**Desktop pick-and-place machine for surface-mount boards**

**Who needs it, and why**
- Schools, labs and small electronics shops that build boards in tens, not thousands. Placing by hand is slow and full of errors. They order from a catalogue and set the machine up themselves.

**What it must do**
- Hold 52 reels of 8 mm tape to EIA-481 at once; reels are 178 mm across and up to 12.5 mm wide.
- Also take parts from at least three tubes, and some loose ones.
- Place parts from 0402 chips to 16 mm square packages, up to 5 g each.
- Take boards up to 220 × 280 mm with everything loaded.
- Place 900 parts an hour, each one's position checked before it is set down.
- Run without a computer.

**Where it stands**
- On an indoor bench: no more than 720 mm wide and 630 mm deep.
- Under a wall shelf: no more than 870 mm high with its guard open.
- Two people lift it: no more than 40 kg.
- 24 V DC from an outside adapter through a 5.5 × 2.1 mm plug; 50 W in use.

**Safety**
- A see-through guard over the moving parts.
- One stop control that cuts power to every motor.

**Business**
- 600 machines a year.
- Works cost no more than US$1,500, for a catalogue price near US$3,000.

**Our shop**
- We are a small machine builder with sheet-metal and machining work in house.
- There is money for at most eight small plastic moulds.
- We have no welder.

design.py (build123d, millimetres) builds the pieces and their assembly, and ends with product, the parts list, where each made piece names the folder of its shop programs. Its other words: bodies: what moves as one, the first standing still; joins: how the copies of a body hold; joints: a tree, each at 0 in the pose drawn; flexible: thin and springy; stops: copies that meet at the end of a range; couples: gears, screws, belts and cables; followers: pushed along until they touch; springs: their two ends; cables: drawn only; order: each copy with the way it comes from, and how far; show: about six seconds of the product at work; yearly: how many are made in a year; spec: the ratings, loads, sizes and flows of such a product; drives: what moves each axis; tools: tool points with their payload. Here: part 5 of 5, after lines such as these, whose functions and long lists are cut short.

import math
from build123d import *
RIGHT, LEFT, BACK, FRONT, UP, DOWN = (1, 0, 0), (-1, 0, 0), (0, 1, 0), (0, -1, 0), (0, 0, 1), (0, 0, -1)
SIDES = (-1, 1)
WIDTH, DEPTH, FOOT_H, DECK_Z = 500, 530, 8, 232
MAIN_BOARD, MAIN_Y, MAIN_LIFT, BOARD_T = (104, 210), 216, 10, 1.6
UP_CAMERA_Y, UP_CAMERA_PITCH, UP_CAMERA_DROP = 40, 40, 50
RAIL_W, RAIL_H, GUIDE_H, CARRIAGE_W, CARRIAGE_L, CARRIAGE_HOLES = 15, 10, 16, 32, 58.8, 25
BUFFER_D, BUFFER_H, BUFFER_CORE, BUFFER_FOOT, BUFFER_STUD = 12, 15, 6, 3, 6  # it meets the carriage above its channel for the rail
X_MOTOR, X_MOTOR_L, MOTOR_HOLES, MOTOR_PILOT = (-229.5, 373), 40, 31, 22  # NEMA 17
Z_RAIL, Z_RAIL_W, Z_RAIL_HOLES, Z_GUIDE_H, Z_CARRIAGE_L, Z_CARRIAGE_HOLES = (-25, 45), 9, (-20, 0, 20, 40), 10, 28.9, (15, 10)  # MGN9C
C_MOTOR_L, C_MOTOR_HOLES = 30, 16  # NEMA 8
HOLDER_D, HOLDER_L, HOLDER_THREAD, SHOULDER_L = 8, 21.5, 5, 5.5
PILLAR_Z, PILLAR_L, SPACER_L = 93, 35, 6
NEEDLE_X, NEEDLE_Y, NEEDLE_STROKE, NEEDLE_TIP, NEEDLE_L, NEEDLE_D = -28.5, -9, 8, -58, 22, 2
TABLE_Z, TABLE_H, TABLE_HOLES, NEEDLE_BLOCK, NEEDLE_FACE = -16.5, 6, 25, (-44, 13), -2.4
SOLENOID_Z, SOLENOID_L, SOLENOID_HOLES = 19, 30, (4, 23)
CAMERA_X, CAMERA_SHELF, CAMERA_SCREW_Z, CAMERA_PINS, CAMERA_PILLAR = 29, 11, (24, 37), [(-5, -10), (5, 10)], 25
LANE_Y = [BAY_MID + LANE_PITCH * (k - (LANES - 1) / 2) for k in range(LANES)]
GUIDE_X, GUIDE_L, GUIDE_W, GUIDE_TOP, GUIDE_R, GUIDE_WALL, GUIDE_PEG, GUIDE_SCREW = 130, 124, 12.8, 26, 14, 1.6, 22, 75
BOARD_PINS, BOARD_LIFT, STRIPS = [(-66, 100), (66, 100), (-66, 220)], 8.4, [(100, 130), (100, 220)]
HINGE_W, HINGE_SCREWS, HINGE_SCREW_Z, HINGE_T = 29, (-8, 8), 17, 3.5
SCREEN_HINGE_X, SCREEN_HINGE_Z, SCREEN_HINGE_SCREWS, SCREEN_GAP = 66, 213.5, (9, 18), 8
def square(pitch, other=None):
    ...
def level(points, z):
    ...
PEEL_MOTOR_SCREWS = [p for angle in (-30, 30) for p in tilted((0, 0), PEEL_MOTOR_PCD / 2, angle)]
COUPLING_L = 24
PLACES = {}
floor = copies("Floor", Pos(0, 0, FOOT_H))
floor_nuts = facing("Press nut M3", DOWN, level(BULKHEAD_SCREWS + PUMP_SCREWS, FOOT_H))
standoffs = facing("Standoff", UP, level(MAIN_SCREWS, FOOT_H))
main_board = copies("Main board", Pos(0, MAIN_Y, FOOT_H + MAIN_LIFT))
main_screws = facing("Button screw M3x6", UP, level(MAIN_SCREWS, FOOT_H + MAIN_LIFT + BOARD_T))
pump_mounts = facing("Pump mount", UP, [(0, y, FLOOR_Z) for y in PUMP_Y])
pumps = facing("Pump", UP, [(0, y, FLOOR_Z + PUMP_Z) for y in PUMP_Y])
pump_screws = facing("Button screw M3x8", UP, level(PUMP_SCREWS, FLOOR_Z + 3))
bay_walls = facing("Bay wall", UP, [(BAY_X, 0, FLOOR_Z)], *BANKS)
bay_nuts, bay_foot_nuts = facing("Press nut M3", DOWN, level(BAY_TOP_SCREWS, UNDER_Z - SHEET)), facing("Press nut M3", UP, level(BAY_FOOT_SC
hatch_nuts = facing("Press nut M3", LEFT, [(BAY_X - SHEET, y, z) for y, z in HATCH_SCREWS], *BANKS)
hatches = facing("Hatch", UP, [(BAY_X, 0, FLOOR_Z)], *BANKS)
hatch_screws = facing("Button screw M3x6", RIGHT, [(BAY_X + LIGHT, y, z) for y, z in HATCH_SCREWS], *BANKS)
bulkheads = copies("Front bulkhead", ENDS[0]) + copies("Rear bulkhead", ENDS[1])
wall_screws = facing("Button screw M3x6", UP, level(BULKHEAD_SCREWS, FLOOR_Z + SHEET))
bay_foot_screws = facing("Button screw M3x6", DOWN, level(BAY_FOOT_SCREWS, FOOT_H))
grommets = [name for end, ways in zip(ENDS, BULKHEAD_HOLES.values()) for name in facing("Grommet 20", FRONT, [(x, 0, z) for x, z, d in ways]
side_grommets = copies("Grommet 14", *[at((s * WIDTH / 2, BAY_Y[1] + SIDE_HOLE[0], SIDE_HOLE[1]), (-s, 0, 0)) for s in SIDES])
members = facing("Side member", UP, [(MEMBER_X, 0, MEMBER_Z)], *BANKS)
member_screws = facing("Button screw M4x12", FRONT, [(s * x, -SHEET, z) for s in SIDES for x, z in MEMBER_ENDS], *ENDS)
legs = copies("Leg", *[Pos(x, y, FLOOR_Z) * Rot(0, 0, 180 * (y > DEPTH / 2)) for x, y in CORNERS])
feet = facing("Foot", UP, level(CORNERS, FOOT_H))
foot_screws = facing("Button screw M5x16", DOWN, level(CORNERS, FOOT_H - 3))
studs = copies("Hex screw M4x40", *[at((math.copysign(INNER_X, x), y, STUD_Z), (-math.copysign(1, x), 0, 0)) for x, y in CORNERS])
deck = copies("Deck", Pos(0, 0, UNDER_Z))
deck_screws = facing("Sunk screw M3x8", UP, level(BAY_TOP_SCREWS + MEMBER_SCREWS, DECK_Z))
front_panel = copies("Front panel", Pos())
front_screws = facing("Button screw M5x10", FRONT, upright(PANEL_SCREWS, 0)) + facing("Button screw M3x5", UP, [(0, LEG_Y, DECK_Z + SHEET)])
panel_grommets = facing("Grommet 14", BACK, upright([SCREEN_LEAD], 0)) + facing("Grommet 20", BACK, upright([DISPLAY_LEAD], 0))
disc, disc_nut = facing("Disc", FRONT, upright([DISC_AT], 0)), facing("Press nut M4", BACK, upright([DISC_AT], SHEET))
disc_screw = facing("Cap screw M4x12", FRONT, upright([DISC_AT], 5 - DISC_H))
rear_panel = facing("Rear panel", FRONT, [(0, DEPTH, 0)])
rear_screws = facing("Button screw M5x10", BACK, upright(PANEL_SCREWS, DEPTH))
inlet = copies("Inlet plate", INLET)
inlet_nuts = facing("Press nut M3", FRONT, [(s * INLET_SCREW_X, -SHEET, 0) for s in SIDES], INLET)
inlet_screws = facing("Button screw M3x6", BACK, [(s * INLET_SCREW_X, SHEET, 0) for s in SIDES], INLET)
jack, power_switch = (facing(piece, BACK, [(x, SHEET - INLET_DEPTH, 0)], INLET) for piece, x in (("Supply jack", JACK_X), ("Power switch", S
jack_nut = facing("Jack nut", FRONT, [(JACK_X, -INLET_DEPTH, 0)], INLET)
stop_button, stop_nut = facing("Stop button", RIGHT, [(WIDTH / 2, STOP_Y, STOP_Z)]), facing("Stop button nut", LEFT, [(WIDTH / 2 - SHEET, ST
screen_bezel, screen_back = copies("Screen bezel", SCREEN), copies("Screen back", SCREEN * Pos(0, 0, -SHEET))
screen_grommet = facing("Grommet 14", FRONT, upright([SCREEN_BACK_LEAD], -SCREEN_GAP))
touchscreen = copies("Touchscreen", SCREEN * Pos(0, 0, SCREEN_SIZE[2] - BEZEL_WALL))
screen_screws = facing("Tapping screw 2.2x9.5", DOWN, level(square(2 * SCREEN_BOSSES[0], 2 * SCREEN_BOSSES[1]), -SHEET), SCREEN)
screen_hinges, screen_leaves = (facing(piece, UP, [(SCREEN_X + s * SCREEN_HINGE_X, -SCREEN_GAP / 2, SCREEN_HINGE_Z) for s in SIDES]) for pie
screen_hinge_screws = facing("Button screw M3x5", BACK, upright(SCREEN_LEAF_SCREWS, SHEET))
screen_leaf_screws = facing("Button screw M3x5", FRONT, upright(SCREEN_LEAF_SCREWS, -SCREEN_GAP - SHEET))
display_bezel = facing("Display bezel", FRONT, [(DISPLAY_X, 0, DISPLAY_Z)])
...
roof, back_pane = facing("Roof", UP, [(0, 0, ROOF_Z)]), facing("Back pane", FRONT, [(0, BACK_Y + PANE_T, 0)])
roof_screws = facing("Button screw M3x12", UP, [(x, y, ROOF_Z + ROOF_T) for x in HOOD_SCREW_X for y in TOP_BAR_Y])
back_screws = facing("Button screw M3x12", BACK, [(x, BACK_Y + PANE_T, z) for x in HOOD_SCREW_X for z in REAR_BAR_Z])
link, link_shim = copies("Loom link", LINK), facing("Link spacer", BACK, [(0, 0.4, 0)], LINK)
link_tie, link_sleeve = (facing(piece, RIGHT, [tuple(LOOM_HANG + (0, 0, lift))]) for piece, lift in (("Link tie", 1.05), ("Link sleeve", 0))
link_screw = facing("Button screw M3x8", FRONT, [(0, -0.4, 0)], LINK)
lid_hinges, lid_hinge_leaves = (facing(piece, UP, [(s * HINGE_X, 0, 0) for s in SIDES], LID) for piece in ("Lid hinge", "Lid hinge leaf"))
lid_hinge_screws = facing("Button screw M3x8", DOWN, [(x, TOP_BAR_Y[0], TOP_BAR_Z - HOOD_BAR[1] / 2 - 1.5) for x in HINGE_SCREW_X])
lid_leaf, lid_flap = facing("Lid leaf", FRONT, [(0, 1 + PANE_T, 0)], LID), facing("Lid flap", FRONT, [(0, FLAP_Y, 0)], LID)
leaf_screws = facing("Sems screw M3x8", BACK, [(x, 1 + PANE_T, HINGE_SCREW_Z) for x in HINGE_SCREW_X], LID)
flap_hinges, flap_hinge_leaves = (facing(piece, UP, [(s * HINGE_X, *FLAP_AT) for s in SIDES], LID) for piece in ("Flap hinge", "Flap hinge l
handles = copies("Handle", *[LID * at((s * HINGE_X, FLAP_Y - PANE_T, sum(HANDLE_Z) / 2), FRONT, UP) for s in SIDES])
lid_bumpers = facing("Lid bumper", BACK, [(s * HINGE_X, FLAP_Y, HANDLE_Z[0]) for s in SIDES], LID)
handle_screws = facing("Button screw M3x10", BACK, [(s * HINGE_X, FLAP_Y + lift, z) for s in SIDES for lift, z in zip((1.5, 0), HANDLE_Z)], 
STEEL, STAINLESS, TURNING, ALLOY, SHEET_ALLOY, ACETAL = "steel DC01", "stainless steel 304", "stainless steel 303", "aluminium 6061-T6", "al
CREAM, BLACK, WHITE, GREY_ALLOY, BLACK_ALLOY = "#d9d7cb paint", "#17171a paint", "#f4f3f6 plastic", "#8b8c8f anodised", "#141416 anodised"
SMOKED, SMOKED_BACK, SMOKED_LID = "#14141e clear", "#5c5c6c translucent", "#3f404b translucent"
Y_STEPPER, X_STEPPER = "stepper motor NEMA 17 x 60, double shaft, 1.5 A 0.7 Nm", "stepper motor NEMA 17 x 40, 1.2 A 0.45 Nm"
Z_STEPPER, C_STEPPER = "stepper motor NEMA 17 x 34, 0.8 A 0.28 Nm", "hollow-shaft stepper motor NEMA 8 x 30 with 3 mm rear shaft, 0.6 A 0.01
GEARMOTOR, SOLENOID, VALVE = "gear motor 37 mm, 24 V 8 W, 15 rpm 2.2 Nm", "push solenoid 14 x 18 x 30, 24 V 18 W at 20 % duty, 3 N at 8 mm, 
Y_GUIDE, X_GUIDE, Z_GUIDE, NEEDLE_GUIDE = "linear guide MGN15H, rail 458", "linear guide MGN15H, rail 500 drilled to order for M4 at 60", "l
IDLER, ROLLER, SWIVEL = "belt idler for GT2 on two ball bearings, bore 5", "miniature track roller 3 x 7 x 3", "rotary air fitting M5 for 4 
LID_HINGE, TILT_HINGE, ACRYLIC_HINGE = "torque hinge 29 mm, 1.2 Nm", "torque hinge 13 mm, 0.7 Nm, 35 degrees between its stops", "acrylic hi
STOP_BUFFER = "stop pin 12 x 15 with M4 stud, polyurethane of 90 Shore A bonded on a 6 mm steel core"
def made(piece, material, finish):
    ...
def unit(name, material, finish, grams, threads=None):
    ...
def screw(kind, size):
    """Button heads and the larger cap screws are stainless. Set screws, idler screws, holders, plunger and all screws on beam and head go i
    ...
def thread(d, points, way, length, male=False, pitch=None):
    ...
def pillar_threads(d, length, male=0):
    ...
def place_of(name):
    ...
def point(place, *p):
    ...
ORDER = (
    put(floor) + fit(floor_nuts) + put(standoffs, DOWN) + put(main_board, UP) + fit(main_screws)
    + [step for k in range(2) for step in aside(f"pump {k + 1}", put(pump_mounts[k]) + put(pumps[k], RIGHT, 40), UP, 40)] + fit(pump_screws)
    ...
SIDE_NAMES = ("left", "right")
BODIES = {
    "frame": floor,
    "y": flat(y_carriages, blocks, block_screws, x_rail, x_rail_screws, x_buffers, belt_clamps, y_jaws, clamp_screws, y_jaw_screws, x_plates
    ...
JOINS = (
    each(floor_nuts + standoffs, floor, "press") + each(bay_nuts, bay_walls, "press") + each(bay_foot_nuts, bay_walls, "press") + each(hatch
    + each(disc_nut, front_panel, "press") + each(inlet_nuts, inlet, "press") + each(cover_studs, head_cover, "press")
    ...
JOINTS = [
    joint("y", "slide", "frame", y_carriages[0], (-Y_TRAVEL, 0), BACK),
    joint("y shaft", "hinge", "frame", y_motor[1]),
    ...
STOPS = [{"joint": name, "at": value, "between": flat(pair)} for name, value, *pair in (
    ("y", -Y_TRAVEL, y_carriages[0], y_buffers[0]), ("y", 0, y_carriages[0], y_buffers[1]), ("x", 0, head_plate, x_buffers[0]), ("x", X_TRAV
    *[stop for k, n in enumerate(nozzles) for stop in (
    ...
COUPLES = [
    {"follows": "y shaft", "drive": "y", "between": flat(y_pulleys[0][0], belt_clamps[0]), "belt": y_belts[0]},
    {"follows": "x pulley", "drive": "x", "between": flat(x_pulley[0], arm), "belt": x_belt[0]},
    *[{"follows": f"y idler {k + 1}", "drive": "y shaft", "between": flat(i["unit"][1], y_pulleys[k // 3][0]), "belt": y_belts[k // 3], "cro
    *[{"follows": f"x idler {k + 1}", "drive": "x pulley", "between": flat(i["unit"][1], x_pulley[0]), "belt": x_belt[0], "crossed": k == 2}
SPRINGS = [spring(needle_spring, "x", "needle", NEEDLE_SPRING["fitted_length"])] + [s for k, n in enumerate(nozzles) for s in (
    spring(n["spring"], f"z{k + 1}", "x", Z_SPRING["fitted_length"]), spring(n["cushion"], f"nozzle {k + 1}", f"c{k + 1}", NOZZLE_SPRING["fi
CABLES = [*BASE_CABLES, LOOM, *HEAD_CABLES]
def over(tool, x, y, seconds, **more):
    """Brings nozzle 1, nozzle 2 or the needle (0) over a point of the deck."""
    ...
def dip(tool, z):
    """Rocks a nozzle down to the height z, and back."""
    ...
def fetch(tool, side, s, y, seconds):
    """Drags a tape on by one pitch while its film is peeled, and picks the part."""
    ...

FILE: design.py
BOARD_TOP = DECK_Z + BOARD_LIFT + BOARD_T
SHOW = (fetch(1, "left", -1, LANE_Y[18], 0.4) + fetch(2, "right", 1, LANE_Y[10], 0.8) + over(1, 0, UP_CAMERA_Y, 0.6) + [{"light": True, "seconds": 0.1}] + over(2, 0, UP_CAMERA_Y, 0.3, c1=180)
        + over(1, -30, 150, 0.5, c2=-180) + dip(1, BOARD_TOP) + over(2, 30, 190, 0.3) + dip(2, BOARD_TOP) + [{"move": {"x": 0, "y": 0, "c1": 0, "c2": 0}, "seconds": 0.7}])

product = {
    "name": "Desktop SMT pick-and-place machine",
    "yearly": 600,
    "pieces": {
        "Floor": made("Floor", STEEL, BLACK),
        "Leg": made("Leg", ALLOY, BLACK_ALLOY),
        "Front panel": made("Front panel", STEEL, CREAM),
        "Rear panel": made("Rear panel", STEEL, CREAM),
        "Inlet plate": made("Inlet plate", STEEL, BLACK),
        "Front bulkhead": made("Front bulkhead", SHEET_ALLOY, CREAM),
        "Rear bulkhead": made("Rear bulkhead", SHEET_ALLOY, CREAM),
        "Bay wall": made("Bay wall", STEEL, CREAM),
        "Hatch": made("Hatch", STEEL, CREAM),
        "Side member": made("Side member", ALLOY, GREY_ALLOY),
        "Deck": made("Deck", STEEL, "nickel steel"),
        "Disc": made("Disc", ACETAL, WHITE),
        "Main board": made("Main board", "FR4", "green plastic"),
        "Loom post": made("Loom post", STAINLESS, "stainless steel"),
        "Loom sleeve": made("Loom sleeve", ACETAL, "black plastic"),
        "Front post": made("Front post", ALLOY, GREY_ALLOY),
        "Rear post": made("Rear post", ALLOY, GREY_ALLOY),
        "Y bar": made("Y bar", ALLOY, GREY_ALLOY),
        "Motor hanger": made("Motor hanger", STEEL, BLACK),
        "Bearing hanger": made("Bearing hanger", STEEL, BLACK),
        "Y shaft": made("Y shaft", TURNING, "stainless steel"),
        "Beam block": made("Beam block", ALLOY, GREY_ALLOY),
        "Belt clamp": made("Belt clamp", ALLOY, BLACK_ALLOY),
        "Belt jaw": made("Belt jaw", ALLOY, GREY_ALLOY),
        "X motor plate": made("X motor plate", ALLOY, GREY_ALLOY),
        "X idler plate": made("X idler plate", ALLOY, GREY_ALLOY),
        "Head plate": made("Head plate", ALLOY, BLACK_ALLOY),
        "Belt arm": made("Belt arm", ALLOY, BLACK_ALLOY),
        "Z slide": made("Z slide", ALLOY, BLACK_ALLOY),
        "Rocker": made("Rocker", ALLOY, BLACK_ALLOY),
        "Holder": made("Holder", "brass C360", "nickel"),
        "Fine nozzle": made("Fine nozzle", TURNING, "blackened steel"),
        "Nozzle": made("Nozzle", TURNING, "blackened steel"),
        "Wide nozzle": made("Wide nozzle", TURNING, "blackened steel"),
        "Z spring": made("Z spring", "spring steel", "steel"),
        "Nozzle spring": made("Nozzle spring", "spring steel", "steel"),
        "Needle spring": made("Needle spring", "spring steel", "steel"),
        "Needle block": made("Needle block", ALLOY, GREY_ALLOY),
        "Needle": made("Needle", "tool steel O1", "steel"),
        "Head cover": made("Head cover", SHEET_ALLOY, BLACK_ALLOY),
        "Head board": made("Head board", "FR4", "white plastic"),
        "Camera bracket": made("Camera bracket", STEEL, BLACK),
        "Loom plate": made("Loom plate", SHEET_ALLOY, BLACK_ALLOY),
        "Tape guide": made("Tape guide", "ABS", "#25262b plastic"),
        "Tape cover": made("Tape cover", STAINLESS, "stainless steel"),
        "Tape brake": {**made("Tape brake", "stainless spring steel 301", "stainless steel"), "flexible": True},
        "Brake bar": made("Brake bar", ALLOY, GREY_ALLOY),
        "Brake strip": made("Brake strip", STAINLESS, "stainless steel"),
        "Peel bracket": made("Peel bracket", STEEL, CREAM),
        "Peel bar": made("Peel bar", ALLOY, GREY_ALLOY),
        "Peel shaft": made("Peel shaft", TURNING, "stainless steel"),
        "Peel wheel": made("Peel wheel", "TPU", "#d9d2b8 plastic"),
        "Peeler": made("Peeler", ACETAL, WHITE),
        "Peel motor plate": made("Peel motor plate", STEEL, CREAM),
        "Magazine end": made("Magazine end", "acrylic", "black plastic"),
        "Magazine rod": made("Magazine rod", ALLOY, GREY_ALLOY),
        "Waste chute": made("Waste chute", SHEET_ALLOY, "aluminium"),
        "Divider": made("Divider", "PET", "black plastic"),
        "Nozzle station": made("Nozzle station", ACETAL, "#d8d6cc plastic"),
        "Nozzle keeper": made("Nozzle keeper", STAINLESS, "stainless steel"),
        "Stick feeder": made("Stick feeder", "PETG", "#8d9094 plastic"),
        "Tray stand": made("Tray stand", STEEL, BLACK),
        "Chip tray": made("Chip tray", "ABS", "black plastic"),
        "Board pin": made("Board pin", TURNING, "stainless steel"),
        "Locating strip": made("Locating strip", ALLOY, GREY_ALLOY),
        "Hood frame": made("Hood frame", "acrylic", "#17171c plastic"),
        "Side pane": made("Side pane", "acrylic", SMOKED),
        "Hinge bar": made("Hinge bar", ALLOY, GREY_ALLOY),
        "Hood bar": made("Hood bar", ALLOY, GREY_ALLOY),
        "Roof": made("Roof", "acrylic", SMOKED),
        "Back pane": made("Back pane", "acrylic", SMOKED_BACK),
        "Lid leaf": made("Lid leaf", "acrylic", SMOKED_LID),
        "Lid flap": made("Lid flap", "acrylic", SMOKED_LID),
        "Handle": made("Handle", STAINLESS, "stainless steel"),
        "Screen bezel": made("Screen bezel", "ABS", WHITE),
        "Display bezel": made("Display bezel", "ABS", WHITE),
        "Screen back": made("Screen back", SHEET_ALLOY, "white paint"),
        "Y motor": unit(Y_STEPPER, "steel", "black paint", 400, thread(3, level(square(MOTOR_HOLES), 0), DOWN, 5)),
        "Y rotor": unit(Y_STEPPER, "steel", "steel", 120),
        "X motor": unit(X_STEPPER, "steel", "black paint", 230, thread(3, level(square(MOTOR_HOLES), 0), DOWN, 5)),
        "X rotor": unit(X_STEPPER, "steel", "steel", 70),
        "Z motor": unit(Z_STEPPER, "steel", "black paint", 175, thread(3, level(square(MOTOR_HOLES), 0), DOWN, 5)),
        "Z rotor": unit(Z_STEPPER, "steel", "steel", 55),
        "Nozzle motor": unit(C_STEPPER, "steel", "black paint", 48, thread(2, level(square(C_MOTOR_HOLES), 0), DOWN, 2.5) + thread(5, [(0, 0, -C_MOTOR_L)], UP, 4.5)),
        "Hollow rotor": unit(C_STEPPER, "steel", "steel", 12, thread(5, [(0, 0, SHOULDER_L)], UP, HOLDER_THREAD, True)),
        "Air swivel": unit(SWIVEL, "brass", "nickel", 4, thread(5, [(0, 0, 0)], DOWN, 4, True)),
        "Swivel seal": unit(SWIVEL, "rubber NBR", "black rubber", 0.012),
        "Peel motor": unit(GEARMOTOR, "steel", "steel", 195, thread(3, level(PEEL_MOTOR_SCREWS, 0), DOWN, 6)),
        "Peel motor shaft": unit(GEARMOTOR, "steel", "steel", 4.5),
        "Solenoid": unit(SOLENOID, "steel", "#1c1c28 paint", 30, [t for s in SIDES for t in thread(3, [(0, -s * NEEDLE_Y, z) for z in SOLENOID_HOLES], (0, -s, 0), 4)]),
        "Plunger": unit(SOLENOID, "steel", "brass", 7, thread(3, [(0, 0, NEEDLE_BLOCK[1] - SOLENOID_Z)], DOWN, 5, True)),
        "Vibration motor": unit("vibration motor 10 x 22, 5 V 0.5 W", "steel", "steel", 7),
        "Y rail": unit(Y_GUIDE, "steel", "steel", 485),
        "Y carriage": unit(Y_GUIDE, "steel", "steel", 92, thread(3, level(square(CARRIAGE_HOLES), GUIDE_H), DOWN, 4)),
        "X rail": unit(X_GUIDE, "steel", "steel", 530),
        "X carriage": unit(X_GUIDE, "steel", "steel", 92, thread(3, level(square(CARRIAGE_HOLES), GUIDE_H), DOWN, 4)),
        "Z rail": unit(Z_GUIDE, "steel", "steel", 26),
        "Z carriage": unit(Z_GUIDE, "steel", "steel", 16, thread(3, level(square(*Z_CARRIAGE_HOLES[::-1]), Z_GUIDE_H), DOWN, 3)),
        "Needle slide": unit(NEEDLE_GUIDE, "steel", "steel", 4, thread(2.5, [(s * TABLE_HOLES / 2, 0, 0) for s in SIDES], UP, 3)),
        "Needle table": unit(NEEDLE_GUIDE, "steel", "steel", 8, thread(2.5, [(s * TABLE_HOLES / 2, 0, TABLE_H) for s in SIDES], DOWN, 2.9)),
        "Y belt": unit("timing belt GT2, 6 wide, 1182 long", "rubber", "#3a2a26 rubber", 10),
        "X belt": unit("timing belt GT2, 6 wide, 1070 long", "rubber", "#3a2a26 rubber", 9),
        "Y pulley": unit("timing pulley GT2, 20 teeth, bore 6", "aluminium", "aluminium", 5, thread(4, [(8, 0, 7.3)], LEFT, 5)),
        "X pulley": unit("timing pulley GT2, 20 teeth, bore 5", "aluminium", "aluminium", 5, thread(4, [(8, 0, 7.3)], LEFT, 5.5)),
        "Idler hub": unit(IDLER, "steel", "steel", 2),
        "Idler": unit(IDLER, "aluminium", "aluminium", 3),
        "Y coupling": unit("flexible single-disc coupling 5 x 8, 1 Nm", "aluminium", "aluminium", 15, thread(4, [(9.5, 0, 5)], LEFT, 7) + thread(4, [(9.5, 0, COUPLING_L - 5)], LEFT, 5.5)),
        "Peel coupling": unit("rigid shaft coupling 6 x 6", "aluminium", "aluminium", 11, thread(4, [(8, 0, z) for z in (5, COUPLING_L - 5)], LEFT, 5)),
        "Shaft support": unit("flanged shaft support SHF13", "aluminium", "aluminium", 20, thread(4, [(-0.75, 11.6, 9)], LEFT, 7.25)),
        "Bearing outer ring": {"bought": "BEARING 686"},
        "Bearing inner ring": {"bought": "BEARING 686"},
        "Roller": unit(ROLLER, "steel", "steel", 0.3),
        "Roller inner ring": unit(ROLLER, "steel", "steel", 0.15),
        "Shim": unit("shim washer 3 x 4.3 x 0.5", "steel", "steel", 0.03),
        "Proximity switch": unit("miniature inductive proximity switch, 2 mm on steel and aluminium, NPN, 24 V 15 mA", "plastic", "black plastic", 1.5),
        "Valve": unit(VALVE, "brass", "brass", 8),
        "Valve coil": unit(VALVE, "plastic", "#1c1c28 plastic", 5),
        "Pump": unit("diaphragm vacuum pump 24 V 4 W, -60 kPa", "plastic", "steel", 65),
        "Pump mount": unit("rubber pump mount for 24.4", "rubber", "black rubber", 6),
        "Down camera": unit("board camera module with lens, 5 V 0.5 W", "plastic", "black plastic", 4),
        "Down light": unit("diffused LED ring light 15 mm, 24 V 0.3 W", "plastic", WHITE, 1.5),
        "Up camera": unit("board camera module with M12 lens, 5 V 0.5 W", "plastic", "black plastic", 12),
        "Up light": unit("diffused LED ring light 34 mm, 5 V 0.6 W", "plastic", WHITE, 3),
        "Touchscreen": unit("7 inch serial touch display with SD card slot, 5 V 3 W", "glass", "#2c2e33 plastic", 230),
        "Camera display": unit("2.8 inch display with vision processor, 5 V 1 W", "glass", "#2c2e33 plastic", 35),
        "Supply jack": {"bought": "JACK 5.5x2.1"},
        "Jack nut": {"bought": "ISO4035 M8x1"},
        "Power switch": {"bought": "SWITCH rocker"},
        "Stop button": unit("latching stop button 16 mm with a 30 mm mushroom, normally closed, 24 V 5 A", "plastic", "red plastic", 16, thread(16, [(0, 0, 0)], DOWN, 12, True, 1)),
        "Stop button nut": unit("panel nut M16x1", "brass", "nickel", 2.5, thread(16, [(0, 0, 0)], UP, 3, False, 1)),
        "Lid hinge": unit(LID_HINGE, "steel", "chrome", 12),
        "Lid hinge leaf": unit(LID_HINGE, "steel", "chrome", 12, thread(3, [(x, 1, HINGE_SCREW_Z) for x in HINGE_SCREWS], FRONT, HINGE_T)),
        "Flap hinge": unit(ACRYLIC_HINGE, "acrylic", "clear", 2),
        "Flap hinge leaf": unit(ACRYLIC_HINGE, "acrylic", "clear", 2),
        "Screen hinge": unit(TILT_HINGE, "zinc", "white paint", 8, thread(3, [(0, SCREEN_GAP / 2, -z) for z in SCREEN_HINGE_SCREWS], FRONT, 4)),
        "Screen hinge leaf": unit(TILT_HINGE, "zinc", "white paint", 8, thread(3, [(0, -SCREEN_GAP / 2, -z) for z in SCREEN_HINGE_SCREWS], BACK, 4)),
        "Loom link": unit("close-wound hanger spring 3.4 x 66 with eyes", "steel", "steel", 3),
        "Link spacer": unit("spacer washer 3.2 x 6 x 1.3", "steel", "steel", 0.2),
        "Foot": unit("screw-on rubber foot 21 x 8 with steel washer", "rubber", "black rubber", 3),
        "Y buffer": unit(STOP_BUFFER, "polyurethane rubber", "#4a443c rubber", 1.2),
        "Y buffer core": unit(STOP_BUFFER, "steel", "blackened steel", 5.7, thread(4, [(0, 0, 0)], DOWN, BUFFER_STUD, True)),
        "X buffer": {"bought": "FOOT 8x5"},
        "Flap bumper": {"bought": "FOOT 10x3", "finish": "grey rubber"},
        "Lid bumper": unit("screw-on rubber bumper 11 x 5", "rubber", "black rubber", 0.4),
        "Grommet 20": unit("rubber grommet for a 20 mm hole", "rubber", "black rubber", 0.9),
        "Grommet 14": unit("rubber grommet for a 14 mm hole", "rubber", "black rubber", 0.6),
        "Grommet 7": unit("rubber grommet for a 7 mm hole", "rubber", "black rubber", 0.3),
        "Post tie": unit("cable tie 2.5 x 100", "PA6", WHITE, 0.2),
        "Motor tie": unit("cable tie 2.5 x 200", "PA6", "black plastic", 0.4),
        "Cable clip": unit("self-adhesive cable clip for 4 mm", "PA6", "black plastic", 0.3),
        "Link tie": unit("cable tie 2.2 x 80", "PA6", "clear", 0.12),
        "Link sleeve": unit("clear PVC hose 12 x 15, 48 long", "PVC", "clear", 3.8),
        "Head tie": unit("cable tie 2.5 x 80", "PA6", "black plastic", 0.15),
        "Damping ring": unit("NBR O-ring 15.6 x 2, 70 Shore A", "rubber NBR", "black rubber", 0.21),
        "Detent ring": unit("NBR O-ring of 6 bore and 1.5 cord, drawn as stretched", "rubber", "black rubber", 0.05),
        "Ball": {"bought": "BALL 2"},
        "E-clip": {"bought": "DIN6799 12"},
        "Plunger clip": {"bought": "DIN6799 2.3"},
        "Dowel 3x12": {"bought": "ISO2338 3x12"},
        "Dowel 3x6": {"bought": "ISO2338 3x6"},
        "Spring post": unit("press-in spring post 3 m6 x 10 with a cross hole", "steel", "steel", 0.5),
        "Long spring post": unit("press-in spring post 3 m6 x 26 with a cross hole", "steel", "steel", 1.4),
        "Magnet 4x2": {"bought": "MAGNET 4x2"},
        "Magnet 6x2": {"bought": "MAGNET 6x2"},
        "Magnet 8x2": {"bought": "MAGNET 8x2"},
        "Cover pillar": unit("hexagon pillar M3 x 26, male and female", "brass", "nickel", 3.7, pillar_threads(3, GUIDE_TOP, 4)),
        "Camera pillar": unit("hexagon pillar M3 x 50, male and female", "brass", "brass", 7, pillar_threads(3, UP_CAMERA_DROP, 3)),
        "Head pillar": unit("hexagon pillar M3 x 35", "brass", "brass", 4.3, pillar_threads(3, PILLAR_L)),
        "Light pillar": unit("hexagon pillar M2 x 25", "brass", "brass", 1.5, pillar_threads(2, CAMERA_PILLAR)),
        "Motor spacer": unit("steel spacer 4.2 x 8 x 35", "steel", "zinc steel", 10),
        "Spacer": unit("aluminium spacer 3.2 x 5 x 6", "aluminium", BLACK_ALLOY, 0.2),
        "Standoff": {"bought": "STANDOFF M3x10"},
        "Stud": {"bought": "STUD M3x16", "finish": "blackened steel"},
        "Press nut M3": {"bought": "CLINCH M3"},
        "Press nut M4": {"bought": "CLINCH M4"},
        "Nut M4": {"bought": "ISO4032 M4"},
        "Nut M5": {"bought": "ISO4032 M5"},
        "Washer M4": {"bought": "ISO7089 M4"},
        "Washer M5": {"bought": "ISO7089 M5"},
        "Wing nut": {"bought": "DIN315 M4"},

        **{piece: screw(*piece.split(" screw ")) for piece in PLACES if " screw " in piece}},
    "bodies": BODIES,
    "joins": JOINS,
    "joints": JOINTS,
    "stops": STOPS,
    "couples": COUPLES,
    "followers": [{"joint": f"z{k + 1}", "between": [n["slide"][0], rollers[k]], "toward": 1} for k, n in enumerate(nozzles)],
    "springs": SPRINGS,
    # A stepper is rated at 70 per cent of its holding torque; X and Y over the pulleys' pitch radius of 6.37
    "drives": [
        {"joint": "y", "by": y_motor, "rated": 77, "peak": 110, "speed": 500},
        {"joint": "x", "by": x_motor, "rated": 49, "peak": 70, "speed": 500},
        {"joint": "rocker", "by": z_motor, "rated": 0.2, "peak": 0.28, "speed": 900},
        *[{"joint": f"c{k + 1}", "by": n["motor"], "rated": 0.012, "peak": 0.018, "speed": 2400} for k, n in enumerate(nozzles)],
        {"joint": "needle", "by": needle_drive, "rated": 3, "peak": 5, "speed": 160},
        *[{"joint": f"{side} peeler", "by": p["motor"], "rated": 2.2, "peak": 3.5, "speed": 90} for side, p in zip(SIDE_NAMES, peel)]],
    # The rated 5 g takes the wide nozzle, which either holder fetches from the station
    "tools": [{"on": n["nozzle"][0], "at": point(place_of(n["nozzle"][0]), 0, 0, 0), "payload_kg": 0.005} for n in nozzles],
    "cables": CABLES,
    "order": ORDER,
    "show": SHOW,
    "spec": {"size": [643, 554, None], "grams": 35500, "volts": 24, "watts": 50,
             "mates": [[head_plate[0], "NEMA 17"]],
             # From the bore of a nozzle's shank to its swivel; the tip is finer, and tube, valve and pump follow
             "flows": [{"of": "air", "bar": 0.6, "in": point(place_of(n["nozzle"][0]), 0, 0, 9), "out": point(place_of(n["swivel"][0]), 0, 0, 7), "bore": 1.8} for n in nozzles]},
}
